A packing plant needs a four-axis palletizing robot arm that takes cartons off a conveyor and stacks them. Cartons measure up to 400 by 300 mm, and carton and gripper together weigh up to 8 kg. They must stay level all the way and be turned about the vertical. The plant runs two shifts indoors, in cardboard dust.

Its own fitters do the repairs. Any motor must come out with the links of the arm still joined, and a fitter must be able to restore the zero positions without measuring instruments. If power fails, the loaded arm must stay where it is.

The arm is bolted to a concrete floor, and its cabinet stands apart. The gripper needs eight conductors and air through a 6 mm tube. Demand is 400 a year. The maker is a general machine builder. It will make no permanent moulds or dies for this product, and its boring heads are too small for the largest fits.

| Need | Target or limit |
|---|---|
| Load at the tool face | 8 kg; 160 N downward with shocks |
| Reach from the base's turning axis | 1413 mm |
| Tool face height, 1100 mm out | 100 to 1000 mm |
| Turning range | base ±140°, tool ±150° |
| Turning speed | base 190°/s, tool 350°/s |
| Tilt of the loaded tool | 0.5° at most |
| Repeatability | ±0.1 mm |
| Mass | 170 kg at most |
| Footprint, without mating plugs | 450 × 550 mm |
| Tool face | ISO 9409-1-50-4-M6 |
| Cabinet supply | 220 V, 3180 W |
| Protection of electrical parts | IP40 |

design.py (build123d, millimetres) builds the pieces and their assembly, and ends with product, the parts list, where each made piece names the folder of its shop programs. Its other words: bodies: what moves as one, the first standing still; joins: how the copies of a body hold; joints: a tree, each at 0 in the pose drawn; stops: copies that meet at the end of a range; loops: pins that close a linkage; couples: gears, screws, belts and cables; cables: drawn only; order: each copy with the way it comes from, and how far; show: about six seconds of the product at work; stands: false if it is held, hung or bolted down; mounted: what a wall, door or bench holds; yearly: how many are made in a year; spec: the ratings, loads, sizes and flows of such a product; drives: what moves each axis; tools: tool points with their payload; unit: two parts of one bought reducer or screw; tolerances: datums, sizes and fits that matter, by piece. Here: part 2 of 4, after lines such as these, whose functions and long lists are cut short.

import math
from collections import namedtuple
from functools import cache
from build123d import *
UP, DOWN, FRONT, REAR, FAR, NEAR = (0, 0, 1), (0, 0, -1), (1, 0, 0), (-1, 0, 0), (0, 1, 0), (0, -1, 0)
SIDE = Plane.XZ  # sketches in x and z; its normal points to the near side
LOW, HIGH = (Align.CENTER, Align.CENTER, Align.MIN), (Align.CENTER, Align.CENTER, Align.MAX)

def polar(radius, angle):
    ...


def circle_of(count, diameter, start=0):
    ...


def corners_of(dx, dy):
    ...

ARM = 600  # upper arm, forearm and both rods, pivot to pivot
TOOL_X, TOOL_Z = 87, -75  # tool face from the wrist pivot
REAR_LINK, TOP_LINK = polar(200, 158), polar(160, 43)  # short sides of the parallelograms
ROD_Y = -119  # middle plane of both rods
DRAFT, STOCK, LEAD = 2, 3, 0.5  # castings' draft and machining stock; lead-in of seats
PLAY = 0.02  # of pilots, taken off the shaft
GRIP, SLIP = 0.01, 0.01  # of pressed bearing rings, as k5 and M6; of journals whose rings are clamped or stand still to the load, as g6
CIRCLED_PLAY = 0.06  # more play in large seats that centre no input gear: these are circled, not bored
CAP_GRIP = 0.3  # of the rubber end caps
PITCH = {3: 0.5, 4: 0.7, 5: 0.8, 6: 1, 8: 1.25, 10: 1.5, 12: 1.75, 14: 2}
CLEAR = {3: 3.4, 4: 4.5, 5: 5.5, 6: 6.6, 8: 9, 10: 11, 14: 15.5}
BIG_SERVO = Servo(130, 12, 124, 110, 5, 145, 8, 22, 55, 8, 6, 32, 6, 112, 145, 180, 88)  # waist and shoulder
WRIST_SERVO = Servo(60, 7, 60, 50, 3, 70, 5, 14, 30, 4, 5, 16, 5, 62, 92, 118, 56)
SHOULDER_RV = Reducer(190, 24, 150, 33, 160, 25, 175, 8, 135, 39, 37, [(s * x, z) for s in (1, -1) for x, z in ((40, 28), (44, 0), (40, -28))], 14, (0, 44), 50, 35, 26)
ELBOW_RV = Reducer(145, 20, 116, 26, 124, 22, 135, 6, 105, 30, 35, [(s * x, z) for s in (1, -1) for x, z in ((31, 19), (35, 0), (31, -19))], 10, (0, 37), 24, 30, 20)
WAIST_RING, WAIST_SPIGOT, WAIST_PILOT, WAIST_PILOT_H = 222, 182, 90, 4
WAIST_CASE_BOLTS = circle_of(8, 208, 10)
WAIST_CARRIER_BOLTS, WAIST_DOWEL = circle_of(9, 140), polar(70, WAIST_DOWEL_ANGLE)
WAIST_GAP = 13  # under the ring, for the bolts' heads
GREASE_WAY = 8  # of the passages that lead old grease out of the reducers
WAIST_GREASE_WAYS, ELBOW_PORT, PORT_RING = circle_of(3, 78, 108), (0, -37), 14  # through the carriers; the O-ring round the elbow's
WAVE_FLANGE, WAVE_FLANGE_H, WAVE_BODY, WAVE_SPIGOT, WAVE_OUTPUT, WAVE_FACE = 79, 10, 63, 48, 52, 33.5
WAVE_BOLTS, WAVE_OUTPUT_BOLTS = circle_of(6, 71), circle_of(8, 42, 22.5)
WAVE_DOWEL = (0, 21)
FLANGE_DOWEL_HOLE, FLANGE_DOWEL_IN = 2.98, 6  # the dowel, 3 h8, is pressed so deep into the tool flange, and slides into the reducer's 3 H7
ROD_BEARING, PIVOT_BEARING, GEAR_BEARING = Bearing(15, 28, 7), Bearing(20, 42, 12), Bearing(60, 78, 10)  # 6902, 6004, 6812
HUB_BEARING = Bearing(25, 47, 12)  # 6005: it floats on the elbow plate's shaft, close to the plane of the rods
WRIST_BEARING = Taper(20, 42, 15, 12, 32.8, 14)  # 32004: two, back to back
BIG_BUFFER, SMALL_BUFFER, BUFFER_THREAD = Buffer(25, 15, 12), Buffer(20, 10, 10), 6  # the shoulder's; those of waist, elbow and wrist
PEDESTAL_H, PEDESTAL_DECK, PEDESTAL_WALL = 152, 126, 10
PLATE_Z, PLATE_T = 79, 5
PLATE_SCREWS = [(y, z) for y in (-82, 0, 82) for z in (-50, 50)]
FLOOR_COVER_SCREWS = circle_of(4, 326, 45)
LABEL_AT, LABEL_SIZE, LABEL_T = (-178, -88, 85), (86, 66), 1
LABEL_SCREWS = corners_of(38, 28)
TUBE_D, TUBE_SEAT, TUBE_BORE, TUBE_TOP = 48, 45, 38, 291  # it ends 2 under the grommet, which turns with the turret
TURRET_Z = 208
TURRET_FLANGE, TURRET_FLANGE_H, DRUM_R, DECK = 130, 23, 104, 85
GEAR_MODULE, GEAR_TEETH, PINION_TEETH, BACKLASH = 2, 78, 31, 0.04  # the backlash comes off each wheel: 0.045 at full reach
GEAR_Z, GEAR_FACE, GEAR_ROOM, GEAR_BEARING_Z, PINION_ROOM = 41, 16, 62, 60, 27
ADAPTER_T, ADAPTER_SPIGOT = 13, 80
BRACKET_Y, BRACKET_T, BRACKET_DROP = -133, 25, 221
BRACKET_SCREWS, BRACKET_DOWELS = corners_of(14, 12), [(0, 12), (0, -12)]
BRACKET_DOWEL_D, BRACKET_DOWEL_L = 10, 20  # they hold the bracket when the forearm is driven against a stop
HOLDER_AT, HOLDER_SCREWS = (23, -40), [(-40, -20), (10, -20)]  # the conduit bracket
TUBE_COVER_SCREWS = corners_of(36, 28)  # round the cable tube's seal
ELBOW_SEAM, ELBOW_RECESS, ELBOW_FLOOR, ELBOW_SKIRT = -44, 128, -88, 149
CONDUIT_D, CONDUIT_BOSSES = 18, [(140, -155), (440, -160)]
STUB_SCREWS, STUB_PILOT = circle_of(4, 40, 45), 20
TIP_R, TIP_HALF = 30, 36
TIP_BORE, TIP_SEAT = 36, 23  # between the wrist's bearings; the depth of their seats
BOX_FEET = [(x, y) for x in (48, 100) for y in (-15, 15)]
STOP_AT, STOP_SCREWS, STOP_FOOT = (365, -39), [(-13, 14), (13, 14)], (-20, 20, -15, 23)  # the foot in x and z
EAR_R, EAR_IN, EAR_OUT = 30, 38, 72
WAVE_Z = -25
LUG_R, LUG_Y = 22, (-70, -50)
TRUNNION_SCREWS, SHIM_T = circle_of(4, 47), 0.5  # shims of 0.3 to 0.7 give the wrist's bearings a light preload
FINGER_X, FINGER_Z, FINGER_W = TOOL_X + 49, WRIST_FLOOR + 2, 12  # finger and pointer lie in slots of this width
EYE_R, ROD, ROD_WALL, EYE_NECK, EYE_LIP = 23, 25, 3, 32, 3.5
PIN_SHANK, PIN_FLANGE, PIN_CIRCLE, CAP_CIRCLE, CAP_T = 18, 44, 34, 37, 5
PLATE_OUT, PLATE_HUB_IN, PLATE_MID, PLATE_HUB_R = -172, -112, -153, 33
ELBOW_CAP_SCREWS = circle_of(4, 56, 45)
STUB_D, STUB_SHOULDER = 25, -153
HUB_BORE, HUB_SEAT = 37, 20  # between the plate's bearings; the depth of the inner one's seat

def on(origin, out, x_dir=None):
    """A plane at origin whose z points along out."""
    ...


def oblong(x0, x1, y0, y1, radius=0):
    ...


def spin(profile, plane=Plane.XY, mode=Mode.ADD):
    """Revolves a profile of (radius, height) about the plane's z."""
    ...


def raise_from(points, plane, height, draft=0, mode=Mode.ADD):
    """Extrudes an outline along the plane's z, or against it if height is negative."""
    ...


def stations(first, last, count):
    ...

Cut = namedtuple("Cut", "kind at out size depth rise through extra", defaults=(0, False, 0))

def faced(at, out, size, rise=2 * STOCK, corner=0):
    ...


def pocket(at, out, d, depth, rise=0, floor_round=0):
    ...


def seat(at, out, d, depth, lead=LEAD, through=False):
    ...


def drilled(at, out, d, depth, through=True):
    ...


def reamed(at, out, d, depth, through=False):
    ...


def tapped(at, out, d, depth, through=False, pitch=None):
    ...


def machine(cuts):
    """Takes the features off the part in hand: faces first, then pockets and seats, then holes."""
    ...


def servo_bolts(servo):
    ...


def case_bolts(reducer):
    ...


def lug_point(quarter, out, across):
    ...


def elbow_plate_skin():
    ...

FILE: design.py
ELBOW_PLATE_CUTS = [
    faced((0, PLATE_OUT, 0), NEAR, 2 * PLATE_HUB_R + 4, 4),
    seat((0, PLATE_OUT, 0), NEAR, PIVOT_BEARING.outside - GRIP, STUB_SHOULDER - PLATE_OUT), seat((0, STUB_SHOULDER, 0), NEAR, HUB_BORE, PLATE_HUB_IN - HUB_SEAT - STUB_SHOULDER, 0, True),
    faced((0, PLATE_HUB_IN, 0), FAR, 2 * PLATE_HUB_R + 4, 4), seat((0, PLATE_HUB_IN, 0), FAR, HUB_BEARING.outside - GRIP, HUB_SEAT),
    *[tapped((x, PLATE_OUT, z), NEAR, 4, 9) for x, z in ELBOW_CAP_SCREWS],
    *[cut for x, z in (REAR_LINK, TOP_LINK) for cut in (faced((x, PLATE_OUT, z), NEAR, 2 * EYE_R + 4, 4), seat((x, PLATE_OUT, z), NEAR, PIN_SHANK, BRACKET_Y - PLATE_OUT, through=True),
                                                        *[tapped((x + u, PLATE_OUT, z + v), NEAR, 4, 9) for u, v in circle_of(4, PIN_CIRCLE, 45)])]]


def make_elbow_plate():
    with BuildPart() as plate:
        add(elbow_plate_skin())
        machine(ELBOW_PLATE_CUTS)
    return plate.part


# ================================================================ turned pieces: half sections of (radius, height)
def turned(profile, cuts=()):
    with BuildPart() as piece:
        spin(profile)
        machine(cuts)
    return piece.part


def holes_through(points, top, thread, depth):
    return [drilled((*p, top), UP, CLEAR[thread], depth) for p in points]


TUBE_FOOT = PEDESTAL_H - WAIST_PILOT_H - 1  # its shoulder
TUBE_L, TUBE_PRESS = TUBE_TOP - TUBE_FOOT, 0.07
CABLE_TUBE = [(TUBE_BORE / 2, -20, -0.8), ((TUBE_SEAT + TUBE_PRESS) / 2, -20, -0.8), ((TUBE_SEAT + TUBE_PRESS) / 2, 0), (TUBE_D / 2, 0), (TUBE_D / 2, TUBE_L - 22),
              (TUBE_SEAT / 2, TUBE_L - 20), (TUBE_SEAT / 2, TUBE_L, -1), (TUBE_BORE / 2, TUBE_L, -0.8)]


def make_cable_tube():
    return turned(CABLE_TUBE)


def gear_outline(teeth):
    """Involute teeth of 20 degrees; the first points along x."""
    pitch_r, pressure = GEAR_MODULE * teeth / 2, math.radians(20)
    base, root, tip = pitch_r * math.cos(pressure), pitch_r - 1.25 * GEAR_MODULE, pitch_r + GEAR_MODULE
    involute = lambda a: math.tan(a) - a
    half = lambda r: math.degrees((math.pi * GEAR_MODULE / 2 - BACKLASH) / 2 / pitch_r + involute(pressure) - involute(math.acos(base / r)))
    start = max(base, root + 0.35 * GEAR_MODULE)
    flank = [(root, half(start) + math.degrees(0.22 * GEAR_MODULE / root))] + [(r, half(r)) for r in stations(start, tip, 5)]
    edges = []
    for k in range(teeth):
        turn, step = k * 360 / teeth, 360 / teeth
        rise, fall = [polar(r, turn - a) for r, a in flank], [polar(r, turn + a) for r, a in flank[::-1]]
        edges += [Edge.make_spline([Vector(p) for p in rise]), Edge.make_three_point_arc(rise[-1], polar(tip, turn), fall[0]),
                  Edge.make_spline([Vector(p) for p in fall]), Edge.make_three_point_arc(fall[-1], polar(root, turn + step / 2), polar(root, turn + step - flank[0][1]))]
    return Face(Wire(edges))


SLEEVE_BORE, SLEEVE_SPIGOT, GEAR_SCREWS = 52, 60, circle_of(6, 78)
GEAR_SHOULDER, GEAR_JOURNAL = GEAR_BEARING_Z - GEAR_Z, GEAR_BEARING.bore + 0.025  # m5: the bearing is pressed on before the gear goes in
GEAR_TIP, PINION_TIP = (GEAR_MODULE * (teeth + 2) / 2 for teeth in (GEAR_TEETH, PINION_TEETH))
CENTRE_GEAR = [(SLEEVE_BORE / 2, 4), (SLEEVE_SPIGOT / 2, 4), (SLEEVE_SPIGOT / 2, 0, -LEAD), (GEAR_TIP, 0), (GEAR_TIP, GEAR_FACE), (32.5, GEAR_FACE), (32.5, GEAR_SHOULDER),
               (GEAR_JOURNAL / 2, GEAR_SHOULDER), (GEAR_JOURNAL / 2, GEAR_SHOULDER + GEAR_BEARING.width, -0.8), (SLEEVE_BORE / 2, GEAR_SHOULDER + GEAR_BEARING.width, -LEAD)]
CENTRE_GEAR_CUTS = [*holes_through(GEAR_SCREWS, GEAR_FACE, 5, GEAR_FACE), *[pocket((*p, GEAR_FACE), UP, 10, 5.5) for p in GEAR_SCREWS]]


def make_centre_gear():
    with BuildPart() as gear:
        extrude(gear_outline(GEAR_TEETH), GEAR_FACE, dir=UP)
        spin([(0, GEAR_FACE), *CENTRE_GEAR[5:-1], (0, CENTRE_GEAR[-1][1])])
        spin([(0, 0), (SLEEVE_SPIGOT / 2 + LEAD, 0), (SLEEVE_SPIGOT / 2, LEAD), *CENTRE_GEAR[1::-1], (SLEEVE_BORE / 2, CENTRE_GEAR[-1][1] - LEAD), (SLEEVE_BORE / 2 + LEAD, CENTRE_GEAR[-1][1]), (0, CENTRE_GEAR[-1][1])], mode=Mode.SUBTRACT)
        machine(CENTRE_GEAR_CUTS)
    return gear.part


PINION_Z, PINION_FACE, PINION_HUB = GEAR_Z - 1, GEAR_FACE + 2, 40
PINION_CUP, PINION_CAP = 10, 30  # a cup round the end screw; its cap keeps the grease out of the keyway
PINION_L = DECK + ADAPTER_T - BIG_SERVO.shoulder - PINION_Z
PINION = [(BIG_SERVO.shaft / 2, 0, -LEAD), (PINION_CAP / 2, 0), (PINION_CAP / 2, -PINION_CUP, -LEAD), (PINION_HUB / 2, -PINION_CUP, -LEAD), (PINION_HUB / 2, 0), (PINION_TIP, 0),
          (PINION_TIP, PINION_FACE), (PINION_HUB / 2, PINION_FACE), (PINION_HUB / 2, PINION_L, -1.5), (BIG_SERVO.shaft / 2, PINION_L, -LEAD)]


def keyway_top(servo):
    """From the axis to the floor of a hub's keyway, DIN 6885."""
    return servo.shaft / 2 + servo.key / 2 - 0.2


def make_waist_pinion():
    with BuildPart() as pinion:
        extrude(gear_outline(PINION_TEETH), PINION_FACE, dir=UP)
        spin([(0, PINION_FACE), *PINION[7:9], (0, PINION_L)])
        spin(PINION[1:5])
        machine([seat((0, 0, 0), DOWN, BIG_SERVO.shaft, PINION_L), seat((0, 0, PINION_L), UP, BIG_SERVO.shaft, 2)])
        raise_from(oblong(0, keyway_top(BIG_SERVO), -BIG_SERVO.key / 2, BIG_SERVO.key / 2), Plane.XY, PINION_L, mode=Mode.SUBTRACT)
    return pinion.part


END_WASHER_T = 3
END_WASHER = [(CLEAR[6] / 2, 0), (13, 0), (13, END_WASHER_T, -LEAD), (CLEAR[6] / 2, END_WASHER_T)]


def make_end_washer():
    return turned(END_WASHER)


ROD_GAP = ROD_Y - ROD / 2 - BRACKET_Y  # between an eye and what carries it
JOURNAL = 2 * ROD_BEARING.width - 0.2  # short, so that the washer clamps the rings


def journal_end(shoulder):
    """Shoulder and journal for a rod eye's bearings, downward from the shoulder."""
    return [((PIN_SHANK - PLAY) / 2, shoulder), ((ROD_BEARING.bore - SLIP) / 2, shoulder), ((ROD_BEARING.bore - SLIP) / 2, shoulder - JOURNAL, -LEAD), (0, shoulder - JOURNAL)]


def pin_profile(grip):
    return [(0, CAP_T), (PIN_FLANGE / 2, CAP_T, -1), (PIN_FLANGE / 2, 0), ((PIN_SHANK - PLAY) / 2, 0), *journal_end(-grip - ROD_GAP - EYE_LIP)]


def pin_cuts(grip):
    return [*holes_through(circle_of(4, PIN_CIRCLE), CAP_T, 4, CAP_T), tapped((0, 0, pin_profile(grip)[-1][1]), DOWN, 6, 13)]


PLATE_GRIP = BRACKET_Y - PLATE_OUT


def make_bracket_pin():
    return turned(pin_profile(BRACKET_T), pin_cuts(BRACKET_T))


def make_plate_pin():
    return turned(pin_profile(PLATE_GRIP), pin_cuts(PLATE_GRIP))


STUD_BODY = LUG_Y[0] - (ROD_Y + ROD / 2) - ROD_GAP
WRIST_STUD = [(0, 9), (10 - PLAY / 2, 9, -LEAD), (10 - PLAY / 2, 0), (20, 0), (20, -STUD_BODY, -1), ((PIN_SHANK - PLAY) / 2, -STUD_BODY), *journal_end(-STUD_BODY - ROD_GAP - EYE_LIP)]
STUD_FLATS = 36  # for the spanner that holds it
WRIST_STUD_CUTS = [tapped((0, 0, 9), UP, 8, 17), tapped((0, 0, WRIST_STUD[-1][1]), DOWN, 6, 13), *[faced((0, way * STUD_FLATS / 2, -STUD_BODY / 2), (0, way, 0), (44, 18), 2.5) for way in (1, -1)]]


def make_wrist_stud():
    return turned(WRIST_STUD, WRIST_STUD_CUTS)


def cap_profile(radius, bore, hollow, reach):
    """A cap whose spigot bears on the outer ring."""
    return [(0, CAP_T), (radius, CAP_T, -1), (radius, 0), (bore / 2 - PLAY, 0), (bore / 2 - PLAY, -reach, -LEAD), (hollow / 2, -reach), (hollow / 2, 0), (0, 0)]


ROD_CAP = cap_profile(EYE_R, ROD_BEARING.outside, 23, ROD - EYE_LIP - 2 * ROD_BEARING.width)
ROD_CAP_CUTS = holes_through(circle_of(4, CAP_CIRCLE), CAP_T, 4, CAP_T)
ELBOW_CAP = cap_profile(PLATE_HUB_R, PIVOT_BEARING.outside, 35, STUB_SHOULDER - PIVOT_BEARING.width - PLATE_OUT)
ELBOW_CAP_CUTS = holes_through(ELBOW_CAP_SCREWS, CAP_T, 4, CAP_T)


def make_rod_cap():
    return turned(ROD_CAP, ROD_CAP_CUTS)


def make_elbow_cap():
    return turned(ELBOW_CAP, ELBOW_CAP_CUTS)


STUB_FLANGE_T, STUB_SHANK = 8, ELBOW_FLOOR - STUB_SHOULDER
STUB_L = STUB_SHANK + PIVOT_BEARING.width - 0.2
STUB_SHAFT = [(0, STUB_L), ((PIVOT_BEARING.bore - SLIP) / 2, STUB_L, -LEAD), ((PIVOT_BEARING.bore - SLIP) / 2, STUB_SHANK), ((STUB_D - SLIP) / 2, STUB_SHANK, -LEAD), ((STUB_D - SLIP) / 2, STUB_FLANGE_T, 1.5),
              (26, STUB_FLANGE_T, -LEAD), (26, 0), ((STUB_PILOT - PLAY) / 2, 0), ((STUB_PILOT - PLAY) / 2, -6, -LEAD), (0, -6)]
STUB_SHAFT_CUTS = [*holes_through(STUB_SCREWS, STUB_FLANGE_T, 5, STUB_FLANGE_T), tapped((0, 0, STUB_L), UP, 6, 15)]


def make_stub_shaft():
    return turned(STUB_SHAFT, STUB_SHAFT_CUTS)


TIP_BEARING_Y = TIP_HALF - TIP_SEAT  # inner face of the wrist's bearings
TRUNNION_SHANK = EAR_OUT + SHIM_T - TIP_BEARING_Y - WRIST_BEARING.width
TRUNNION = [(0, CAP_T), (EAR_R, CAP_T, -1), (EAR_R, 0), ((STUB_D - PLAY) / 2, 0), ((STUB_D - PLAY) / 2, -TRUNNION_SHANK, -LEAD), ((WRIST_BEARING.bore - SLIP) / 2, -TRUNNION_SHANK),
            ((WRIST_BEARING.bore - SLIP) / 2, -TRUNNION_SHANK - WRIST_BEARING.width, -LEAD), (0, -TRUNNION_SHANK - WRIST_BEARING.width)]
TRUNNION_CUTS = [*holes_through(TRUNNION_SCREWS, CAP_T, 4, CAP_T), tapped((0, 0, CAP_T), UP, 6, 12)]  # the thread takes a handle


def make_trunnion():
    return turned(TRUNNION, TRUNNION_CUTS)


# The tool face is ISO 9409-1-50-4-M6.
FLANGE_R, FLANGE_H, FLANGE_FLAT, POINTER_Z = 35, 19, 33, 12.5
FLANGE_PILOT, FLANGE_PILOT_H = 63 - PLAY, 6  # h8
FLANGE_SEAT = WAVE_Z - WAVE_FACE - TOOL_Z
FLANGE_RECESS = WAVE_OUTPUT + PLAY  # with room for the reducer's boss and the dowel to go in together
TOOL_FLANGE = [(10, 6), (15.75, 6), (15.75, 0, -LEAD), (FLANGE_PILOT / 2, 0, -LEAD), (FLANGE_PILOT / 2, FLANGE_PILOT_H), (FLANGE_R, FLANGE_PILOT_H, -LEAD), (FLANGE_R, FLANGE_H, -LEAD),
               (FLANGE_RECESS / 2, FLANGE_H, -LEAD), (FLANGE_RECESS / 2, FLANGE_SEAT), (10, FLANGE_SEAT)]
TOOL_FLANGE_CUTS = [*[tapped((*p, 0), DOWN, 6, 10) for p in circle_of(4, 50, 45)], reamed((-25, 0, 0), DOWN, 6, 8), reamed((*WAVE_DOWEL, 0), DOWN, FLANGE_DOWEL_HOLE, FLANGE_SEAT, True),
                    *[cut for p in WAVE_OUTPUT_BOLTS for cut in (drilled((*p, 0), DOWN, CLEAR[4], FLANGE_SEAT), pocket((*p, 0), DOWN, 8, 5))],
                    faced((FLANGE_FLAT, 0, FLANGE_H / 2), FRONT, (FINGER_W, 24), 3), tapped((FLANGE_FLAT, 0, POINTER_Z), FRONT, 4, 7.5)]


def make_tool_flange():
    return turned(TOOL_FLANGE, TOOL_FLANGE_CUTS)


# ================================================================ milled pieces
ADAPTER = oblong(-BIG_SERVO.frame / 2, BIG_SERVO.frame / 2, -BIG_SERVO.frame / 2, BIG_SERVO.frame / 2, 12)
ADAPTER_SPIGOT_H, ADAPTER_RING = 8, 86
ADAPTER_GROOVE = (ADAPTER_RING / 2 - 0.4, ADAPTER_RING / 2 + 3, 2)  # radii and depth, for a cord of 2.5
ADAPTER_CUTS = [seat((0, 0, -ADAPTER_SPIGOT_H), DOWN, 62, ADAPTER_SPIGOT_H), pocket((0, 0, 0), DOWN, 46, 9),
                seat((0, 0, ADAPTER_T), UP, BIG_SERVO.pilot + CIRCLED_PLAY, 5.5), *holes_through(servo_bolts(BIG_SERVO), ADAPTER_T, 8, ADAPTER_T)]


def make_motor_adapter():
    with BuildPart() as adapter:
        raise_from(ADAPTER, Plane.XY, ADAPTER_T)
        Cylinder((ADAPTER_SPIGOT - 2 * PLAY) / 2, ADAPTER_SPIGOT_H, align=HIGH)
        chamfer(adapter.edges().group_by(Axis.Z)[0], LEAD)
        spin(oblong(*ADAPTER_GROOVE[:2], 0, ADAPTER_GROOVE[2]), mode=Mode.SUBTRACT)
        machine(ADAPTER_CUTS)
    return adapter.part


BRACKET_HEAD, BRACKET_HALF, BRACKET_WAIST = 22, 23, 15
BRACKET_FOOT = -BRACKET_DROP - 22
ROD_BRACKET_CUTS = [seat((0, 0, BRACKET_T), UP, PIN_SHANK, BRACKET_T, through=True), *[tapped((*p, BRACKET_T), UP, 4, 9) for p in circle_of(4, PIN_CIRCLE)],
                    *[cut for x, y in BRACKET_SCREWS for cut in (drilled((x, y - BRACKET_DROP, BRACKET_T), UP, CLEAR[8], BRACKET_T), pocket((x, y - BRACKET_DROP, BRACKET_T), UP, 14, 7.5))],
                    *[reamed((x, y - BRACKET_DROP, 0), DOWN, BRACKET_DOWEL_D, BRACKET_DOWEL_L / 2 + 1) for x, y in BRACKET_DOWELS]]


def rod_bracket_outline():
    neck, hip = polar(BRACKET_HEAD, -35), (BRACKET_HALF, BRACKET_FOOT + 52)
    with BuildSketch() as bracket:
        with BuildLine():
            ThreePointArc((0, BRACKET_HEAD), (BRACKET_HEAD, 0), neck)
            ThreePointArc(neck, (BRACKET_WAIST, -85), hip)
            FilletPolyline(hip, (BRACKET_HALF, BRACKET_FOOT), (0, BRACKET_FOOT), radius=3)
            mirror(about=Plane.YZ)
        make_face()
    return bracket.sketch


def make_rod_bracket():
    with BuildPart() as bracket:
        extrude(rod_bracket_outline(), BRACKET_T, dir=UP)
        machine(ROD_BRACKET_CUTS)
    return bracket.part


EYE_SPIGOT, EYE_SPIGOT_L, ROD_CORNER = ROD - 2 * ROD_WALL - 0.2, 12, 5
ROD_EYE_CUTS = [seat((0, 0, ROD), UP, ROD_BEARING.outside - GRIP, ROD - EYE_LIP), pocket((0, 0, EYE_LIP), UP, 23, EYE_LIP), *[tapped((*p, ROD), UP, 4, 9) for p in circle_of(4, CAP_CIRCLE)]]


def rod_eye_outline(length=EYE_NECK):
    with BuildSketch() as eye:
        Circle(EYE_R)
        Rectangle(length, ROD, align=(Align.MIN, Align.CENTER))
        fillet(eye.vertices().filter_by_position(Axis.X, 1, EYE_R - 1), 9)
    return eye.sketch


def make_rod_eye():
    with BuildPart() as eye:
        extrude(rod_eye_outline(), ROD, dir=UP)
        with BuildSketch(on((EYE_NECK, 0, ROD / 2), FRONT)):  # goes into the tube
            RectangleRounded(EYE_SPIGOT, EYE_SPIGOT, ROD_CORNER - ROD_WALL + 0.5)
        extrude(amount=EYE_SPIGOT_L)
        chamfer(eye.faces().sort_by(Axis.X)[-1].edges(), LEAD)
        machine(ROD_EYE_CUTS)
    return eye.part


ROD_VENT = drilled((ARM / 2, ROD / 2, 0), FAR, 3, ROD_WALL + 1)  # lets the air out in welding


def make_rod_tube():
    with BuildPart() as tube:
        with BuildSketch(Plane.YZ.offset(EYE_NECK)):
            RectangleRounded(ROD, ROD, ROD_CORNER)
            RectangleRounded(ROD - 2 * ROD_WALL, ROD - 2 * ROD_WALL, ROD_CORNER - ROD_WALL, mode=Mode.SUBTRACT)
        extrude(amount=ARM - 2 * EYE_NECK)
        machine([ROD_VENT])
    return tube.part


STOP_TOP, STOP_REACH, STOP_T, STOP_FOOT_T = 12, 90, 14, 10  # the top rod lands on its pad with the forearm 31 above level

STOP_LOW, STOP_HIGH = STOP_FOOT[2:]
ROD_STOP = [(0, STOP_LOW), (0, STOP_HIGH), (-STOP_FOOT_T, STOP_HIGH), (-STOP_FOOT_T - 4, STOP_TOP, 6), (-STOP_REACH, STOP_TOP), (-STOP_REACH, STOP_TOP - 8, 3), (-STOP_FOOT_T, STOP_LOW)]  # in y and z
ROD_STOP_CUTS = [drilled((x, 0, z), FAR, CLEAR[6], STOP_FOOT_T) for x, z in STOP_SCREWS]
STOP_PAD = (STOP_T, 70, 8)


def make_rod_stop():
    with BuildPart() as stop:
        raise_from(ROD_STOP, Plane.YZ.offset(-STOP_T / 2), STOP_T)
        raise_from(oblong(*STOP_FOOT), SIDE, STOP_FOOT_T)
        machine(ROD_STOP_CUTS)
    return stop.part


def make_stop_pad():
    with BuildPart() as pad:
        Box(*STOP_PAD, align=LOW)
    return pad.part


FINGER_HALF = (FINGER_W - 2 * PLAY) / 2
FINGER, FINGER_H = oblong(-4.2, 5.8, -FINGER_HALF, FINGER_HALF, 2), 39  # the tool's zero is where the sides of pointer and finger are flush
FINGER_CUTS = holes_through([(0, 0)], FINGER_H, 4, FINGER_H)
POINTER, POINTER_T = oblong(-FINGER_HALF, FINGER_HALF, -6, 15.5, 1), 10.5
POINTER_CUTS = holes_through([(0, 0)], POINTER_T, 4, POINTER_T)


def make_zero_finger():
    with BuildPart() as finger:
        raise_from(FINGER, Plane.XY, FINGER_H)
        machine(FINGER_CUTS)
    return finger.part


def make_zero_pointer():
    with BuildPart() as pointer:
        raise_from(POINTER, Plane.XY, POINTER_T)
        machine(POINTER_CUTS)
    return pointer.part


# ================================================================ sheet pieces
def flat_piece(points, thickness, cuts):
    with BuildPart() as piece:
        raise_from(points, Plane.XY, thickness)
        machine(cuts)
    return piece.part


SOCKET_Y, SOCKET_WINDOW, SOCKET_SCREWS = -17, (82, 35), corners_of(51.5, 16)  # heavy-duty connector, size 16 B
BOARD_Y, BOARD_SIZE, BOARD_T, BOARD_SCREWS, STANDOFF = 23, (132, 38), 1.6, corners_of(61.5, 14.5), 10
BOARD_HOLE, BOARD_PLUG, EARTH_AT = 3.2, (0, 13), (-66, -20)
AIR_INLET, AIR_THREAD, AIR_TUBE = (66, -20), 14, 6  # for the gripper
CELL_X = 4.6  # the plus lead of each cell holder
CELL_PEGS = [(way * (CELL_X + x), way * y) for way in (1, -1) for x, y in ((2.75, 6), (49.23, -6))]
CONNECTOR_PLATE = oblong(-90, 90, -57, 57, 6)
CONNECTOR_PLATE_CUTS = [*holes_through(PLATE_SCREWS, PLATE_T, 5, PLATE_T), *[tapped((x, y + SOCKET_Y, PLATE_T), UP, 4, PLATE_T, True) for x, y in SOCKET_SCREWS],
                        tapped((*EARTH_AT, PLATE_T), UP, 5, PLATE_T, True), *[reamed((x, y + BOARD_Y, PLATE_T), UP, 4.2, PLATE_T, True) for x, y in BOARD_SCREWS],
                        drilled((*AIR_INLET, PLATE_T), UP, AIR_THREAD + 0.3, PLATE_T), faced((0, SOCKET_Y, 0), UP, SOCKET_WINDOW, PLATE_T, 3)]
RATING_PLATE = oblong(-LABEL_SIZE[0] / 2, LABEL_SIZE[0] / 2, -LABEL_SIZE[1] / 2, LABEL_SIZE[1] / 2, 4)
RATING_PLATE_CUTS = holes_through(LABEL_SCREWS, LABEL_T, 3, LABEL_T)
BOLT_SEAT_T = 3
BOLT_SEAT = [(28, -41, 11), (53, -41, 11), (58, 0, 40), (53, 41, 11), (28, 41, 11), (31, 0, 40)]  # spreads three bolts' load on the aluminium
BOLT_SEAT_CUTS = holes_through(SHOULDER_RV.pattern[:3], BOLT_SEAT_T, 14, BOLT_SEAT_T)
ELBOW_BOLT_SEAT = [(19, -29, 7), (40, -29, 8), (47, 0, 30), (40, 29, 8), (19, 29, 7), (28, 0, 27)]
ELBOW_BOLT_SEAT_CUTS = holes_through(ELBOW_RV.pattern[:3], BOLT_SEAT_T, 10, BOLT_SEAT_T)
BATTERY_BOARD = oblong(-BOARD_SIZE[0] / 2, BOARD_SIZE[0] / 2, -BOARD_SIZE[1] / 2, BOARD_SIZE[1] / 2, 2)


FLOOR_COVER = [(*lug_point(k, 174, way * 41), 10) for k in range(4) for way in (-1, 1)]  # shuts the bell
FLOOR_COVER_T = 2
FLOOR_COVER_CUTS = holes_through(FLOOR_COVER_SCREWS, FLOOR_COVER_T, 5, FLOOR_COVER_T)
TUBE_COVER, TUBE_COVER_T, TUBE_COVER_BORE, TUBE_GROMMET_T = oblong(-43, 43, -35, 35, 7), 2, 33, 4  # cover and grommet share their outline
SHIM_R = EAR_R - 0.5
SHIM_CUTS = [drilled((0, 0, SHIM_T), UP, STUB_D + 1, SHIM_T), *holes_through(TRUNNION_SCREWS, SHIM_T, 4, SHIM_T)]


def make_floor_cover():
    return flat_piece(FLOOR_COVER, FLOOR_COVER_T, FLOOR_COVER_CUTS)


def make_tube_grommet():
    """Rubber sheet round the five cables, clamped under the tube's cover."""
    t = TUBE_GROMMET_T
    return flat_piece(TUBE_COVER, t, [*holes_through(TUBE_COVER_SCREWS, t, 4, t), drilled((0, 0, t), UP, BUNDLE_D, t)])


def make_tube_cover():
    t = TUBE_COVER_T
    return flat_piece(TUBE_COVER, t, [*holes_through(TUBE_COVER_SCREWS, t, 4, t), drilled((0, 0, t), UP, TUBE_COVER_BORE, t)])


def make_trunnion_shim():
    with BuildPart() as shim:
        Cylinder(SHIM_R, SHIM_T, align=LOW)
        machine(SHIM_CUTS)
    return shim.part


def make_connector_plate():
    return flat_piece(CONNECTOR_PLATE, PLATE_T, CONNECTOR_PLATE_CUTS)


def make_rating_plate():
    return flat_piece(RATING_PLATE, LABEL_T, RATING_PLATE_CUTS)


def make_bolt_seat():
    return flat_piece(BOLT_SEAT, BOLT_SEAT_T, BOLT_SEAT_CUTS)


def make_elbow_bolt_seat():
    return flat_piece(ELBOW_BOLT_SEAT, BOLT_SEAT_T, ELBOW_BOLT_SEAT_CUTS)


def make_battery_board():
    return flat_piece(BATTERY_BOARD, BOARD_T, [drilled((*p, BOARD_T), UP, BOARD_HOLE, BOARD_T) for p in BOARD_SCREWS] + [drilled((*p, BOARD_T), UP, 2.65, BOARD_T) for p in CELL_PEGS])


HOLDER_T, HOLDER_FOOT, HOLDER_GLAND = 3, 29, 120
HOLDER_FACE = [(-54, 0), (25, 0), (25, HOLDER_GLAND + 25, 10), (-25, HOLDER_GLAND + 25, 10), (-25, 44, 3), (-54, 44, 3)]  # in x and z
HOLDER_WINDOW = oblong(-47, -27, 18, 37, 2)
BUNDLE_D, BUNDLE_SCREW, BUNDLE_Z, BUNDLE_SPACER = 25, 20, 18, 25  # a clip grips the five cables where they leave the tube
BUNDLE_HOLE = drilled((BUNDLE_SCREW - HOLDER_AT[0], 0, BUNDLE_Z), FAR, CLEAR[5], HOLDER_T)
HOLDER_CUTS = [*holes_through(HOLDER_SCREWS, HOLDER_T, 6, HOLDER_T), BUNDLE_HOLE, drilled((0, 0, HOLDER_GLAND), FAR, 32.3, HOLDER_T)]


def make_conduit_bracket():
    t = HOLDER_T
    with BuildPart() as bracket:
        raise_from([(-HOLDER_FOOT, 0), (0, 0, 2 * t), (0, 200), (-t, 200), (-t, t, t), (-HOLDER_FOOT, t)], Plane.YZ.offset(-60), 100)
        raise_from(HOLDER_FACE, SIDE, HOLDER_FOOT, mode=Mode.INTERSECT)
        raise_from(HOLDER_WINDOW, SIDE, t, mode=Mode.SUBTRACT)
        machine(HOLDER_CUTS)
    return bracket.part


BOX_X, BOX_HALF, BOX_H, BOX_T, BOX_LIP, BOX_GAP, SPACER = (-37, 118), 44, 170, 2, 22, 0.3, 10
BOX_BEND = 2 * BOX_T  # outer radius
HOOD_SCREWS, HOOD_SCREW_IN = (10, 100), 14  # along x; from the edge
BOX_INLET, BLOCK_SCREWS = (40, 126), [(22, 96), (46, 96)]
WRIST_OUTLET, ELBOW_OUTLETS = (-6, 16), [(2, 40), (2, 72)]  # y and z, in the front and the rear wall
AIR_OUTLET, USER_OUTLET = (2, 104), (2, 136)  # air and signals for the gripper, in the rear wall
BASE_IN, CLINCH_HOLE = BOX_T + 0.5, 5.4  # of the base's ends from the hood's outside; for an M4 clinch nut
HATCH_AT, HATCH, LID_SCREWS = (40, 88), oblong(-48, 48, -45, 45, 8), corners_of(56, 50)  # in the far wall, over the terminal block
HOOD_EARTH, BASE_EARTH, LID_EARTH = (70, 58), (12, 14), (0, 32)  # x and z on the near wall; x and y on the floor; on the lid
BOX_LID = oblong(-64, 64, -58, 58, 6)
BOX_LID_CUTS = [*holes_through(LID_SCREWS, BOX_T, 4, BOX_T), reamed((*LID_EARTH, BOX_T), UP, 5, BOX_T, True)]
CLINCH_HOLES = [*[reamed((x, BOX_T - BOX_HALF, HOOD_SCREW_IN), NEAR, CLINCH_HOLE, BOX_T, True) for x in HOOD_SCREWS],
                *[reamed((x, BOX_HALF - HOOD_SCREW_IN, BOX_H - BOX_T), UP, CLINCH_HOLE, BOX_T, True) for x in HOOD_SCREWS],
                *[reamed((HATCH_AT[0] + x, BOX_HALF, HATCH_AT[1] + z), FAR, CLINCH_HOLE, BOX_T, True) for x, z in LID_SCREWS]]
BOX_BASE_CUTS = [*holes_through(BOX_FEET, BOX_T, 5, BOX_T), *CLINCH_HOLES, reamed((*BASE_EARTH, 0), DOWN, 5, BOX_T, True)]
BOX_HOOD_CUTS = [reamed((HOOD_EARTH[0], -BOX_HALF, HOOD_EARTH[1]), NEAR, 5, BOX_T, True), drilled((BOX_INLET[0], -BOX_HALF, BOX_INLET[1]), NEAR, 32.3, BOX_T), *[drilled((x, -BOX_HALF, z), NEAR, CLEAR[4], BOX_T) for x, z in BLOCK_SCREWS + [(x, HOOD_SCREW_IN) for x in HOOD_SCREWS]],
                 *holes_through([(x, BOX_HALF - HOOD_SCREW_IN) for x in HOOD_SCREWS], BOX_H, 4, BOX_T),
                 drilled((BOX_X[1], *WRIST_OUTLET), FRONT, 16.2, BOX_T), *[drilled((BOX_X[0], *p), REAR, 16.2, BOX_T) for p in ELBOW_OUTLETS + [USER_OUTLET]],
                 drilled((BOX_X[0], *AIR_OUTLET), REAR, AIR_THREAD + 0.3, BOX_T)]


def make_box_base():
    t, near, top = BOX_T, BOX_T - BOX_HALF, BOX_H - BOX_T
    with BuildPart() as base:
        raise_from([(near, BOX_LIP), (near, 0, BOX_BEND), (BOX_HALF, 0, BOX_BEND), (BOX_HALF, top, BOX_BEND), (BOX_HALF - BOX_LIP, top), (BOX_HALF - BOX_LIP, top - t),
                    (BOX_HALF - t, top - t, t), (BOX_HALF - t, t, t), (near + t, t, t), (near + t, BOX_LIP)], Plane.YZ.offset(BOX_X[0] + BASE_IN), BOX_X[1] - BOX_X[0] - 2 * BASE_IN)
        for x in (BOX_X[0], BOX_X[1] - BOX_BEND):  # the near lip clears the hood's bends
            raise_from(oblong(x, x + BOX_BEND, near, near + BOX_BEND), Plane.XY, BOX_LIP, mode=Mode.SUBTRACT)
        raise_from(HATCH, on((HATCH_AT[0], BOX_HALF, HATCH_AT[1]), FAR), -t, mode=Mode.SUBTRACT)
        machine(BOX_BASE_CUTS)
    return base.part


def make_box_lid():
    return flat_piece(BOX_LID, BOX_T, BOX_LID_CUTS)


def make_box_hood():
    (x0, x1), t, near = BOX_X, BOX_T, -BOX_HALF
    wing = near + BOX_BEND + t  # past the bends the flanges widen to close the corners
    with BuildPart() as hood:
        raise_from([(x0, BOX_HALF), (x0, near, BOX_BEND), (x1, near, BOX_BEND), (x1, BOX_HALF), (x1 - t, BOX_HALF), (x1 - t, near + t, t), (x0 + t, near + t, t), (x0 + t, BOX_HALF)], Plane.XY, BOX_H - BOX_BEND)
        raise_from([(near, 0), (near + t, 0), (near + t, BOX_H - t, t), (BOX_HALF, BOX_H - t), (BOX_HALF, BOX_H), (near, BOX_H, BOX_BEND)], Plane.YZ.offset(x0 + BOX_BEND), x1 - x0 - 2 * BOX_BEND)
        raise_from(oblong(x0, x1, wing, BOX_HALF), Plane.XY.offset(BOX_H - t), t)
        for x in (x0, x1 - t):
            raise_from(oblong(x, x + t, wing, BOX_HALF), Plane.XY, BOX_H - t - BOX_GAP)
        machine(BOX_HOOD_CUTS)
    return hood.part


# ================================================================ bought units
def ring(inside, outside, z0, z1, mode=Mode.ADD):
    return spin(oblong(inside / 2, outside / 2, z0, z1), mode=mode)


def threaded(at, out, d, depth, pitch=None):
    """A tapped hole in a bought unit, plain to its end."""
    return Cut("tap", at, out, d, depth, 0, True, pitch or PITCH[d])


def male(start, end, d, pitch):
    return {"male": True, "d": d, "pitch": pitch, "from": list(start), "to": list(end)}


# Servo motors: the face is z = 0, the shaft points up, the sockets stand out toward +x.
def power_socket(servo):
    """Thread, height along the motor, and where the plug seats."""
    return (23, 14 - servo.stator, servo.body / 2 + 4) if servo is BIG_SERVO else (17, 18 - servo.stator, servo.body / 2 + 1)


def encoder_socket(servo):
    """The tool's motor has one hybrid socket for all its leads."""
    return 17 if servo is WRIST_SERVO else 12, -(servo.brake + servo.total) / 2, power_socket(servo)[2]


def socket_thread(d, z, x):
    return male((x, 0, z), (x + 7, 0, z), d, 1)


def add_socket(d, z, x, root):
    place = on((0, 0, z), FRONT)
    spin([(0, root), (d / 2 + 2, root), (d / 2 + 2, x), (d / 2, x), (d / 2, x + 7, -0.5), (0, x + 7)], place)
    with Locations(place.offset(x + 7) * Pos(0, d / 2 - 2.5)):  # keyway for the plug
        Cylinder(1, 4, align=HIGH, mode=Mode.SUBTRACT)


def make_servo_case(servo):
    half, journal = servo.frame / 2, servo.shaft + 3.1
    with BuildSketch() as fluted:
        RectangleRounded(servo.body, servo.body, 3)
        with Locations(*circle_of(4, servo.circle + 0.09 * servo.frame, 45)):
            RectangleRounded(0.2 * servo.frame + 2, 0.2 * servo.frame + 2, 0.06 * servo.frame, mode=Mode.SUBTRACT)
        if servo is BIG_SERVO:  # a shallow panel along each side
            with PolarLocations(servo.body / 2, 4):
                RectangleRounded(5, 56, 2, mode=Mode.SUBTRACT)
    with BuildPart() as case:
        raise_from(oblong(-half, half, -half, half, 0.07 * servo.frame), Plane.XY, -servo.flange)
        extrude(fluted.sketch, servo.stator, dir=DOWN)
        spin([(0, 0), ((servo.pilot - PLAY) / 2, 0), ((servo.pilot - PLAY) / 2, servo.pilot_h, -LEAD), (0, servo.pilot_h)])
        if servo is not WRIST_SERVO:
            add_socket(*power_socket(servo), servo.body / 2 - 4)
        ring(0, journal, -servo.stator, servo.pilot_h, Mode.SUBTRACT)
        ring(0, servo.frame / 2 + 1, 8 - servo.stator, -servo.flange - 6, Mode.SUBTRACT)  # the stator's bore
        machine([drilled((*p, 0), UP, CLEAR[servo.bolt], servo.flange) for p in servo_bolts(servo)])
    return case.part


def key_z(servo):
    return servo.length - 3 - servo.key_l / 2


def key_floor(servo):
    return servo.shaft / 2 - servo.key / 2 - 0.5


def rotor_cuts(servo):
    return [threaded((0, 0, servo.length), UP, servo.tap, 16)]


def make_servo_rotor(servo):
    journal = servo.shaft + 3
    with BuildPart() as rotor:
        spin([(0, 10 - servo.total), (journal / 2, 10 - servo.total), (journal / 2, servo.shoulder), (servo.shaft / 2, servo.shoulder), (servo.shaft / 2, servo.length, -LEAD), (0, servo.length)])
        ring(0, servo.frame / 2, 8.1 - servo.stator, -servo.flange - 6.1)  # magnets
        ring(0, 0.6 * servo.frame, -servo.stator - 7, -servo.stator - 3)  # brake disc
        ring(0, 0.55 * servo.cap, -servo.brake - 6, -servo.brake - 5)  # code disc
        with BuildSketch(on((key_floor(servo), 0, key_z(servo)), FRONT, UP)):
            SlotOverall(servo.key_l, servo.key)
        extrude(amount=servo.key, mode=Mode.SUBTRACT)
        machine(rotor_cuts(servo))
    return rotor.part


def make_servo_brake(servo):
    half = 0.46 * servo.frame if servo is BIG_SERVO else servo.frame / 2
    with BuildPart() as brake:
        raise_from(oblong(-half, half, -half, half, -(2 * half - servo.circle * 0.707 + 1.2 * servo.bolt + 1)), Plane.XY.offset(-servo.stator), servo.stator - servo.brake)
        ring(0, servo.shaft + 4, -servo.brake, -servo.stator, Mode.SUBTRACT)
        ring(0, 0.6 * servo.frame + 2, -servo.stator - 7.2, -servo.stator - 2.8, Mode.SUBTRACT)
    return brake.part


def make_servo_encoder(servo):
    with BuildPart() as encoder:
        spin([(0, -servo.total), (servo.cap / 2, -servo.total, 5), (servo.cap / 2, -servo.brake), (0.3 * servo.cap, -servo.brake), (0.3 * servo.cap, 8 - servo.total), (0, 8 - servo.total)])
        add_socket(*encoder_socket(servo), 0.4 * servo.cap)
    return encoder.part


def make_key(servo):
    with BuildPart() as key:
        with BuildSketch():
            SlotOverall(servo.key_l, servo.key)
        extrude(amount=servo.key)
    return key.part


PLUG_L = {17: 28, 12: 20}
ANGLED_PLUG = (38, 56)  # height of its outlet, and how far this reaches along y


def make_plug(d):
    length, nose = PLUG_L[d], 5.5 if d > 12 else 4.5
    with BuildPart() as plug:
        spin([(d / 2, 0), (d / 2 + 2, 0, -0.4), (d / 2 + 2, 10, -0.6), (d / 2 + 0.5, 10), (d / 2 + 0.5, length - 6), (nose, length), (0, length), (0, 7.5), (d / 2, 7.5)])
    return plug.part


def make_angled_plug(d):
    high, reach = ANGLED_PLUG
    with BuildPart() as plug:
        spin([(d / 2, 0), (d / 2 + 2, 0, -0.4), (d / 2 + 2, 18, -0.6), (d / 2, 18), (d / 2, high), (0, high), (0, 7.5), (d / 2, 7.5)])
        spin([(0, -d / 2 - 2), (d / 2 + 1, -d / 2 - 2, 2), (d / 2 + 1, reach - 8), (7, reach), (0, reach)], on((0, 0, high), FAR))
    return plug.part


# Two-stage cycloidal reducers: z = 0 is the face that the case sits on; the output points up.
CORD = 2.5  # of their O-rings


def seal_grooves(spigot=None, spigot_z=0, face_ring=None, face_z=0, cord=CORD, centre=(0, 0)):
    if spigot:
        ring(spigot - 1.6 * cord, spigot + 1, spigot_z - 0.68 * cord, spigot_z + 0.68 * cord, Mode.SUBTRACT)
    if face_ring:
        spin(oblong(face_ring / 2 - 0.175 * cord, face_ring / 2 + 1.175 * cord, -0.8 * cord, 0.8 * cord), on((*centre, face_z), UP), Mode.SUBTRACT)


def make_reducer_case(rv):
    r, spigot = rv.output / 2 + 0.05, (rv.spigot - PLAY) / 2
    with BuildPart() as case:
        spin([(r, -rv.spigot_h), (spigot, -rv.spigot_h, -1), (spigot, 0), (rv.flange / 2, 0, -LEAD), (rv.flange / 2, rv.thick, -LEAD), (rv.nose / 2, rv.thick), (rv.nose / 2, rv.nose_h, -LEAD),
              (r, rv.nose_h), (r, 14), (r - 5, 9), (r - 5, -9), (r, -14)])
        seal_grooves(rv.spigot, -6)
        machine(holes_through(case_bolts(rv), rv.thick, rv.bolt, rv.thick))
    return case.part


def carrier_cuts(rv):
    return [*[threaded((*p, rv.face), UP, rv.output_bolt, 9 + rv.output_bolt) for p in rv.pattern], reamed((*rv.dowel, rv.face), UP, 8, 9, True)]


def make_reducer_carrier(rv):
    r = rv.output / 2 - PLAY / 2
    with BuildPart() as carrier:
        spin([(rv.bore / 2, -rv.back), (r, -rv.back, -2), (r, -14), (r - 5, -9), (r - 5, 9), (r, 14), (r, rv.face, -LEAD), (rv.bore / 2, rv.face, -LEAD)])
        seal_grooves(face_ring=rv.seal, face_z=rv.face)
        machine(carrier_cuts(rv))
        if rv is ELBOW_RV:  # the stub shaft covers its bore, so grease leaves by a passage beside it
            seal_grooves(face_ring=PORT_RING, face_z=rv.face, centre=ELBOW_PORT)
            machine([drilled((*ELBOW_PORT, rv.face), UP, GREASE_WAY, rv.face + rv.back)])
    return carrier.part


INPUT_GRIP = 27  # from the motor shaft's end to the seal under the screw that holds the input gear


def make_input_gear(rv, servo, motor_z):
    """motor_z: the motor's face, on the reducer's axis."""
    start, end, shank = motor_z + servo.shoulder, motor_z + servo.length, rv.bore / 2 - 0.5
    with BuildPart() as gear:
        spin([(servo.shaft / 2, start, -LEAD), (rv.hub / 2, start, -1.5), (rv.hub / 2, -rv.back - 4, -1), (shank, -rv.back - 4), (shank, 20, -1), (6, 20), (6, end + INPUT_GRIP), (3.3, end + INPUT_GRIP), (3.3, end + 2), (servo.shaft / 2, end + 2)])
        raise_from(oblong(0, keyway_top(servo), -servo.key / 2, servo.key / 2), Plane.XY.offset(start), end - start, mode=Mode.SUBTRACT)
    return gear.part


# The hollow waist reducer: z = 0 is the pedestal's top.
RING_TOP, WAIST_FACE_RING = TURRET_Z - PEDESTAL_H, 105
SLEEVE_TOP = RING_TOP + GEAR_Z
WAIST_CARRIER_CUTS = [*[threaded((*p, 0), DOWN, 10, 19) for p in WAIST_CARRIER_BOLTS], reamed((*WAIST_DOWEL, 0), DOWN, 8, 9, True),
                      *[drilled((*p, -WAIST_PILOT_H), DOWN, GREASE_WAY, 71) for p in WAIST_GREASE_WAYS]]
WAIST_SLEEVE_CUTS = [threaded((*p, SLEEVE_TOP), UP, 5, 12) for p in GEAR_SCREWS]


def make_waist_case():
    spigot = (WAIST_SPIGOT - PLAY) / 2
    with BuildPart() as case:
        spin([(85.05, WAIST_GAP), (WAIST_RING / 2, WAIST_GAP, -1), (WAIST_RING / 2, RING_TOP, -LEAD), (spigot, RING_TOP), (spigot, RING_TOP + 12, -1), (85.05, RING_TOP + 12), (85.05, 54), (80.05, 49), (80.05, 31), (85.05, 26)])
        seal_grooves(WAIST_SPIGOT, RING_TOP + 6)
        machine(holes_through(WAIST_CASE_BOLTS, RING_TOP, 8, RING_TOP - WAIST_GAP))
    return case.part


def make_waist_carrier():
    pilot = (WAIST_PILOT - PLAY) / 2
    with BuildPart() as carrier:
        spin([(27, -WAIST_PILOT_H), (pilot, -WAIST_PILOT_H, -LEAD), (pilot, 0), (94, 0, -LEAD), (94, WAIST_GAP - 1), (85, WAIST_GAP - 1), (85, 26), (80, 31), (80, 49), (85, 54), (85, 66, -2), (33.05, 66), (33.05, 20), (27, 20)])
        seal_grooves(face_ring=WAIST_FACE_RING)
        machine(WAIST_CARRIER_CUTS)
    return carrier.part


def make_waist_sleeve():
    bore, spigot = SLEEVE_BORE / 2, (SLEEVE_SPIGOT - PLAY) / 2
    return turned([(bore, 20.1), (33, 20.1), (33, SLEEVE_TOP - 12), (46, SLEEVE_TOP - 12), (46, SLEEVE_TOP), (spigot, SLEEVE_TOP), (spigot, SLEEVE_TOP + 3.5, -LEAD), (bore, SLEEVE_TOP + 3.5)], WAIST_SLEEVE_CUTS)


# The strain-wave unit: z = 0 is the wrist housing's seat; the output points down.
WAVE_OUTPUT_CUTS = [*[threaded((*p, -WAVE_FACE), DOWN, 4, 11) for p in WAVE_OUTPUT_BOLTS], reamed((*WAVE_DOWEL, -WAVE_FACE), DOWN, 3, 5, True)]
WAVE_SCREW_Z = -WAVE_Z - WRIST_SERVO.length - 5


def make_wave_case():
    spigot = (WAVE_SPIGOT - PLAY) / 2
    with BuildPart() as case:
        spin([(21.05, 7), (spigot, 7, -LEAD), (spigot, 0), (WAVE_FLANGE / 2, 0, -LEAD), (WAVE_FLANGE / 2, -WAVE_FLANGE_H, -LEAD), (WAVE_BODY / 2, -WAVE_FLANGE_H), (WAVE_BODY / 2, -30, -LEAD),
              (26.05, -30), (26.05, -25), (29.05, -22), (26.05, -19), (26.05, -15.9), (21.05, -15.9)])
        seal_grooves(WAVE_SPIGOT, 3.5, cord=1.5)
        machine(holes_through(WAVE_BOLTS, 0, 4, WAVE_FLANGE_H))
    return case.part


def make_wave_output():
    """The flexspline, with the inner ring of the crossed-roller bearing."""
    r = (WAVE_OUTPUT - PLAY) / 2
    return turned([(10, -WAVE_FACE), (r, -WAVE_FACE, -LEAD), (r, -25), (r + 3, -22), (r, -19), (r, -16), (21, -16), (21, 6), (20.3, 6), (20.3, -17), (10, -17)], WAVE_OUTPUT_CUTS)


def make_wave_generator():
    servo = WRIST_SERVO
    top, end = -WAVE_Z - servo.shoulder, -WAVE_Z - servo.length
    with BuildPart() as generator:
        spin([(servo.shaft / 2, top, -LEAD), (12, top, -LEAD), (12, 5), (20.25, 5), (20.25, -2), (12, -2), (12, WAVE_SCREW_Z), (2.75, WAVE_SCREW_Z), (2.75, end - 1), (servo.shaft / 2, end - 1)])
        raise_from(oblong(0, keyway_top(servo), -servo.key / 2, servo.key / 2), Plane.XY.offset(end), top - end, mode=Mode.SUBTRACT)
    return generator.part


# ================================================================ standard parts
def bearing_split(bearing):
    return bearing.bore + 0.32 * (bearing.outside - bearing.bore), 0.13 * (bearing.outside - bearing.bore)


def make_inner_ring(bearing):
    split_d, ball = bearing_split(bearing)
    with BuildPart() as inner:
        spin([(bearing.bore / 2, 0, -0.3), (split_d / 2, 0), (split_d / 2, bearing.width), (bearing.bore / 2, bearing.width, -0.3)])
        with Locations((0, 0, bearing.width / 2)):
            Torus((bearing.bore + bearing.outside) / 4, ball + 0.03, mode=Mode.SUBTRACT)
    return inner.part


def make_outer_ring(bearing):
    """With its balls and seals."""
    (split_d, ball), w = bearing_split(bearing), bearing.width
    lip = (bearing.outside + bearing.bore - split_d) / 2
    with BuildPart() as outer:
        spin([(split_d / 2 + 0.04, 0.4), (lip, 0.4), (lip, 0), (bearing.outside / 2, 0, -0.3), (bearing.outside / 2, w, -0.3), (lip, w), (lip, w - 0.4), (split_d / 2 + 0.04, w - 0.4)])
        with Locations((0, 0, w / 2)):
            Torus((bearing.bore + bearing.outside) / 4, ball)
    return outer.part


def raceway(bearing, z):
    """Radius of a taper bearing's cup, at a height above its back."""
    return bearing.throat / 2 + z * math.tan(math.radians(bearing.angle))


def make_cup(bearing):
    return turned([(raceway(bearing, 0), 0), (bearing.outside / 2, 0, -0.6), (bearing.outside / 2, bearing.cup, -0.3), (raceway(bearing, bearing.cup), bearing.cup)])


def make_cone(bearing):
    small_rib, large_rib = bearing.bore / 2 + 2.5, (bearing.bore + bearing.outside) / 4
    rollers = [(raceway(bearing, z) - 0.04, z) for z in (1.5, bearing.cup - 0.5)]
    return turned([(bearing.bore / 2, 0, -0.3), (small_rib, 0), (small_rib, rollers[0][1]), *rollers, (large_rib, bearing.cup + 0.5), (large_rib, bearing.width), (bearing.bore / 2, bearing.width, -0.6)])


def make_shaft_seal(shaft, outside, width=7):
    """The air side lies on z = 0."""
    r, room = shaft / 2, (outside - shaft) / 2
    case = [(0.93, 0), (1, 0.1), (1, 0.9), (0.93, 1), (0.76, 1), (0.72, 0.95), (0.72, 0.28)]
    lip = [(0.3, 0.28), (0.25, 0.42), (0.36, 0.56), (0.36, 0.88), (0.3, 0.95), (0.23, 0.95), (0, 0.72), (0.205, 0.28), (0.22, 0)]
    return turned([(r + a * room, b * width) for a, b in case] + [(r + a * width, b * width) for a, b in lip])


def make_o_ring(bore, cord):
    with BuildPart() as o_ring:
        Torus((bore + cord) / 2, cord / 2)
    return o_ring.part


def hexagon(across, z0, z1, mode=Mode.ADD):
    return raise_from(circle_of(6, across / math.cos(math.radians(30))), Plane.XY.offset(z0), z1 - z0, mode=mode)


CAP_HEADS = {3: (5.5, 2.5), 4: (7, 3), 5: (8.5, 4), 6: (10, 5), 8: (13, 6), 10: (16, 8), 14: (21, 12)}  # ISO 4762: head, socket
BUTTON_HEADS = {3: (5.7, 2), 4: (7.6, 2.5), 5: (9.5, 3), 6: (10.5, 4)}  # ISO 7380


@cache
def make_screw(d, length, button=False):
    head, socket = (BUTTON_HEADS if button else CAP_HEADS)[d]
    high = 0.55 * d if button else d
    crown = [(head / 2, 0.15 * high), (0.4 * head, 0.68 * high, 0.4 * head), (0.2 * head + 0.3, high)] if button else [(head / 2, high, -0.1 * d)]
    with BuildPart() as screw:
        spin([(0, -length), (d / 2, -length, -min(0.6, 0.12 * d)), (d / 2, 0), (head / 2, 0), *crown, (0, high)])
        hexagon(socket, 0.45 * high, high, Mode.SUBTRACT)
    return screw.part


def make_dowel(d, length):
    return turned([(0, 0), (d / 2, 0, -d / 10), (d / 2, length, -d / 10), (0, length)])


def make_sleeve(bore, outside, length):
    return turned(oblong(bore / 2, outside / 2, 0, length))


END_CAP_H = {40: 7, 30: 6, 20: 4}


def make_end_cap(d):
    """A rubber-coated cup; its closed face lies on z = 0."""
    r, high = (d + CAP_GRIP) / 2, END_CAP_H[d]
    return turned([(0, 0), (r, 0, -0.4), (r, -high, -0.6), (r - 2, -high), (r - 2, -1.5), (0, -1.5)])


def make_clinch_nut():
    return turned([(2, -0.9), (CLINCH_HOLE / 2, -0.9), (CLINCH_HOLE / 2, 0), (3.95, 0), (3.95, 2), (2, 2)])


def make_clinch_stud():
    return turned([(0, 0), (2.5, 0), (2.5, 10, -0.6), (0, 10)])


def make_nut():
    with BuildPart() as nut:
        hexagon(8, 0, 4.7)
        spin([(2.5, 0), (4, 0), (4.7, 0.5), (4.7, 4.2), (4, 4.7), (2.5, 4.7)], mode=Mode.INTERSECT)
    return nut.part


def make_screw_plug():
    with BuildPart() as plug:
        spin([(0, -8), (5, -8, -0.7), (5, 0), (7, 0), (7, 3, -LEAD), (0, 3)])
        hexagon(5, -2, 3, Mode.SUBTRACT)
    return plug.part


def make_grease_nipple():
    with BuildPart() as nipple:
        spin([(0, -5.5), (3, -5.5, -0.6), (3, 3), (2.45, 4.4), (2.45, 5.8), (3.25, 6.8), (3.25, 7.9), (1.6, 10.5), (0, 10.5)])
        hexagon(7, 0, 3)
    return nipple.part


Gland = namedtuple("Gland", "thread thread_l across height cable nut_across nut")
CONDUIT_GLAND, CABLE_GLAND = Gland(32, 10, 36, 42, CONDUIT_D, 36, 4), Gland(16, 6, 18, 21, 7, 19, 2.8)


def make_gland(gland):
    r, bore = gland.across / 2, gland.cable / 2 + 0.2
    with BuildPart() as body:
        spin([(bore + 1.5, -gland.thread_l), (gland.thread / 2, -gland.thread_l, -0.7), (gland.thread / 2, 0), (r - 1, 0), (r - 1, gland.height, 0.35 * r), (bore, gland.height), (bore, 0.6 * gland.height), (bore + 1.5, 0.5 * gland.height)])
        for z0, z1 in ((0, 0.2), (0.36, 0.68)):
            hexagon(gland.across, z0 * gland.height, z1 * gland.height)
            ring(0, 2 * bore + 3, z0 * gland.height, min(z1, 0.5) * gland.height, Mode.SUBTRACT)
        ring(0, 2 * bore, 0, gland.height, Mode.SUBTRACT)
    return body.part


def make_locknut(gland):
    with BuildPart() as nut:
        hexagon(gland.nut_across, -gland.nut, 0)
        ring(0, gland.thread, -gland.nut, 0, Mode.SUBTRACT)
    return nut.part


CLIP_T, CLIP_W, CLIP_LINER = 0.8, 12, 1.5
CLIP_SCREW = {BUNDLE_D: BUNDLE_SCREW, CONDUIT_D: 16.5, 7: 12}  # from the cable's axis


def clip_height(d):
    return d / 2 + CLIP_LINER + CLIP_T


def make_p_clip(d):
    """Its screw stands on the origin; the cable runs along y, toward -x of it."""
    with BuildPart() as clip:
        with BuildSketch(SIDE):
            with Locations((-CLIP_SCREW[d], clip_height(d))):
                Circle(clip_height(d))
            Polygon((-CLIP_SCREW[d], 0), (6, 0), (6, 2 * CLIP_T), (-CLIP_SCREW[d], 2 * CLIP_T), align=None)
            with Locations((-CLIP_SCREW[d], clip_height(d))):
                Circle(d / 2, mode=Mode.SUBTRACT)
        extrude(amount=CLIP_W / 2, both=True)
        fillet(clip.edges().filter_by(Axis.Z).group_by(Axis.X)[-1], 0.4 * CLIP_W)
        Cylinder(2.65, 4 * CLIP_T, mode=Mode.SUBTRACT)
    return clip.part


def make_buffer(buffer):
    """Polyurethane, bonded to a steel plate with a stud."""
    r, stud = buffer.d / 2, BUFFER_THREAD / 2
    return turned([(0, -buffer.stud), (stud, -buffer.stud, -0.6), (stud, 0), (r, 0), (r, 2), (r - 0.5, buffer.high, 1), (0, buffer.high)])


UNION_L, UNION_NUT = 16, 4


def make_air_union():
    """A push-in bulkhead union; its hexagon bears on z = 0."""
    r, bore = AIR_THREAD / 2, AIR_TUBE / 2
    with BuildPart() as union:
        hexagon(17, 0, 5)
        spin([(0, -UNION_L), (r, -UNION_L, -0.6), (r, 8), (r - 2, 8), (r - 2, 10), (r - 1, 10), (r - 1, 11.5), (0, 11.5)])
        ring(0, 2 * bore, -UNION_L, 11.5, Mode.SUBTRACT)
    return union.part


def make_union_nut():
    with BuildPart() as nut:
        hexagon(17, -UNION_NUT, 0)
        ring(0, AIR_THREAD, -UNION_NUT, 0, Mode.SUBTRACT)
    return nut.part


USER_SOCKET_L = 15


def make_user_socket():
    with BuildPart() as socket:
        spin([(0, -USER_SOCKET_L), (8, -USER_SOCKET_L, -0.7), (8, 0), (10, 0), (10, 4, -LEAD), (7.5, 4), (7.5, 13), (6, 13), (6, 5), (4, 5), (4, 12), (0, 12)])
        machine([drilled((*p, 12), UP, 1, 6) for p in [(0, 0), *circle_of(7, 5.5)]])
    return socket.part


GRIP_FRAME = (7, 22)  # its face below the socket's middle, and its length


def make_base_socket():
    """A bulkhead housing with its contact modules, two locking levers, and the grip frame that the cables are clamped to."""
    with BuildPart() as socket:
        raise_from(oblong(-56.5, 56.5, -21.5, 21.5, 4), Plane.XY, 4)
        raise_from(oblong(-46.5, 46.5, -21.5, 21.5, 4), Plane.XY, 27)
        raise_from(oblong(-42, 42, -17.5, 17.5, 2), Plane.XY.offset(14), 13, mode=Mode.SUBTRACT)
        raise_from(oblong(-39, 39, -16, 16, 2), Plane.XY.offset(22), -46)
        raise_from(oblong(-39, 39, -16, -GRIP_FRAME[0]), Plane.XY.offset(-24), -GRIP_FRAME[1])
        with Locations((0, 0, 22)), GridLocations(6, 6.5, 12, 4):
            Cylinder(1.3, 6, align=HIGH, mode=Mode.SUBTRACT)
        for way in (1, -1):
            raise_from([(way * y, z) for y, z in ((21, 8), (24, 8), (27, 24), (24, 24), (21, 12))], Plane.YZ.offset(-30), 60)
        machine(holes_through(SOCKET_SCREWS, 4, 4, 4))
    return socket.part


def make_ring_terminal():
    with BuildPart() as terminal:
        ring(5.3, 9.5, 0, 0.8)
        raise_from(oblong(-2, 2, 3, 9), Plane.XY, 0.8)
        spin([(1.2, 7.3), (2.4, 7.3), (2.4, 17.8), (1.2, 17.8)], on((0, 0, 2.5), FAR))
    return terminal.part


BLOCK_SIZE, BLOCK_DROP = (96, 36, 20), 10  # its middle lies so far below its screws
BOX_PLUG, BOX_PLUG_IN, BOX_PLUG_X = (10, 26, 20), 8, stations(-37.5, 37.5, 6)
BOX_PLUG_GRIP = 0.15
BLOCK_CUTS = [threaded((x - BOX_INLET[0], -BLOCK_DROP, 0), DOWN, 4, 10) for x, z in BLOCK_SCREWS]


def box_plug_outline(grip=0):
    """Two cut corners key it."""
    x, y = (BOX_PLUG[0] - grip) / 2, BOX_PLUG[1] / 2
    return [(-x, -y), (x, -y, -2), (x, y, -2), (-x, y)]


def make_terminal_block():
    with BuildPart() as block:
        Box(*BLOCK_SIZE, align=LOW)
        for x in BOX_PLUG_X:
            raise_from(box_plug_outline(BOX_PLUG_GRIP), Plane((x, 0, BLOCK_SIZE[2])), -BOX_PLUG_IN, mode=Mode.SUBTRACT)
        machine(BLOCK_CUTS)
    return block.part
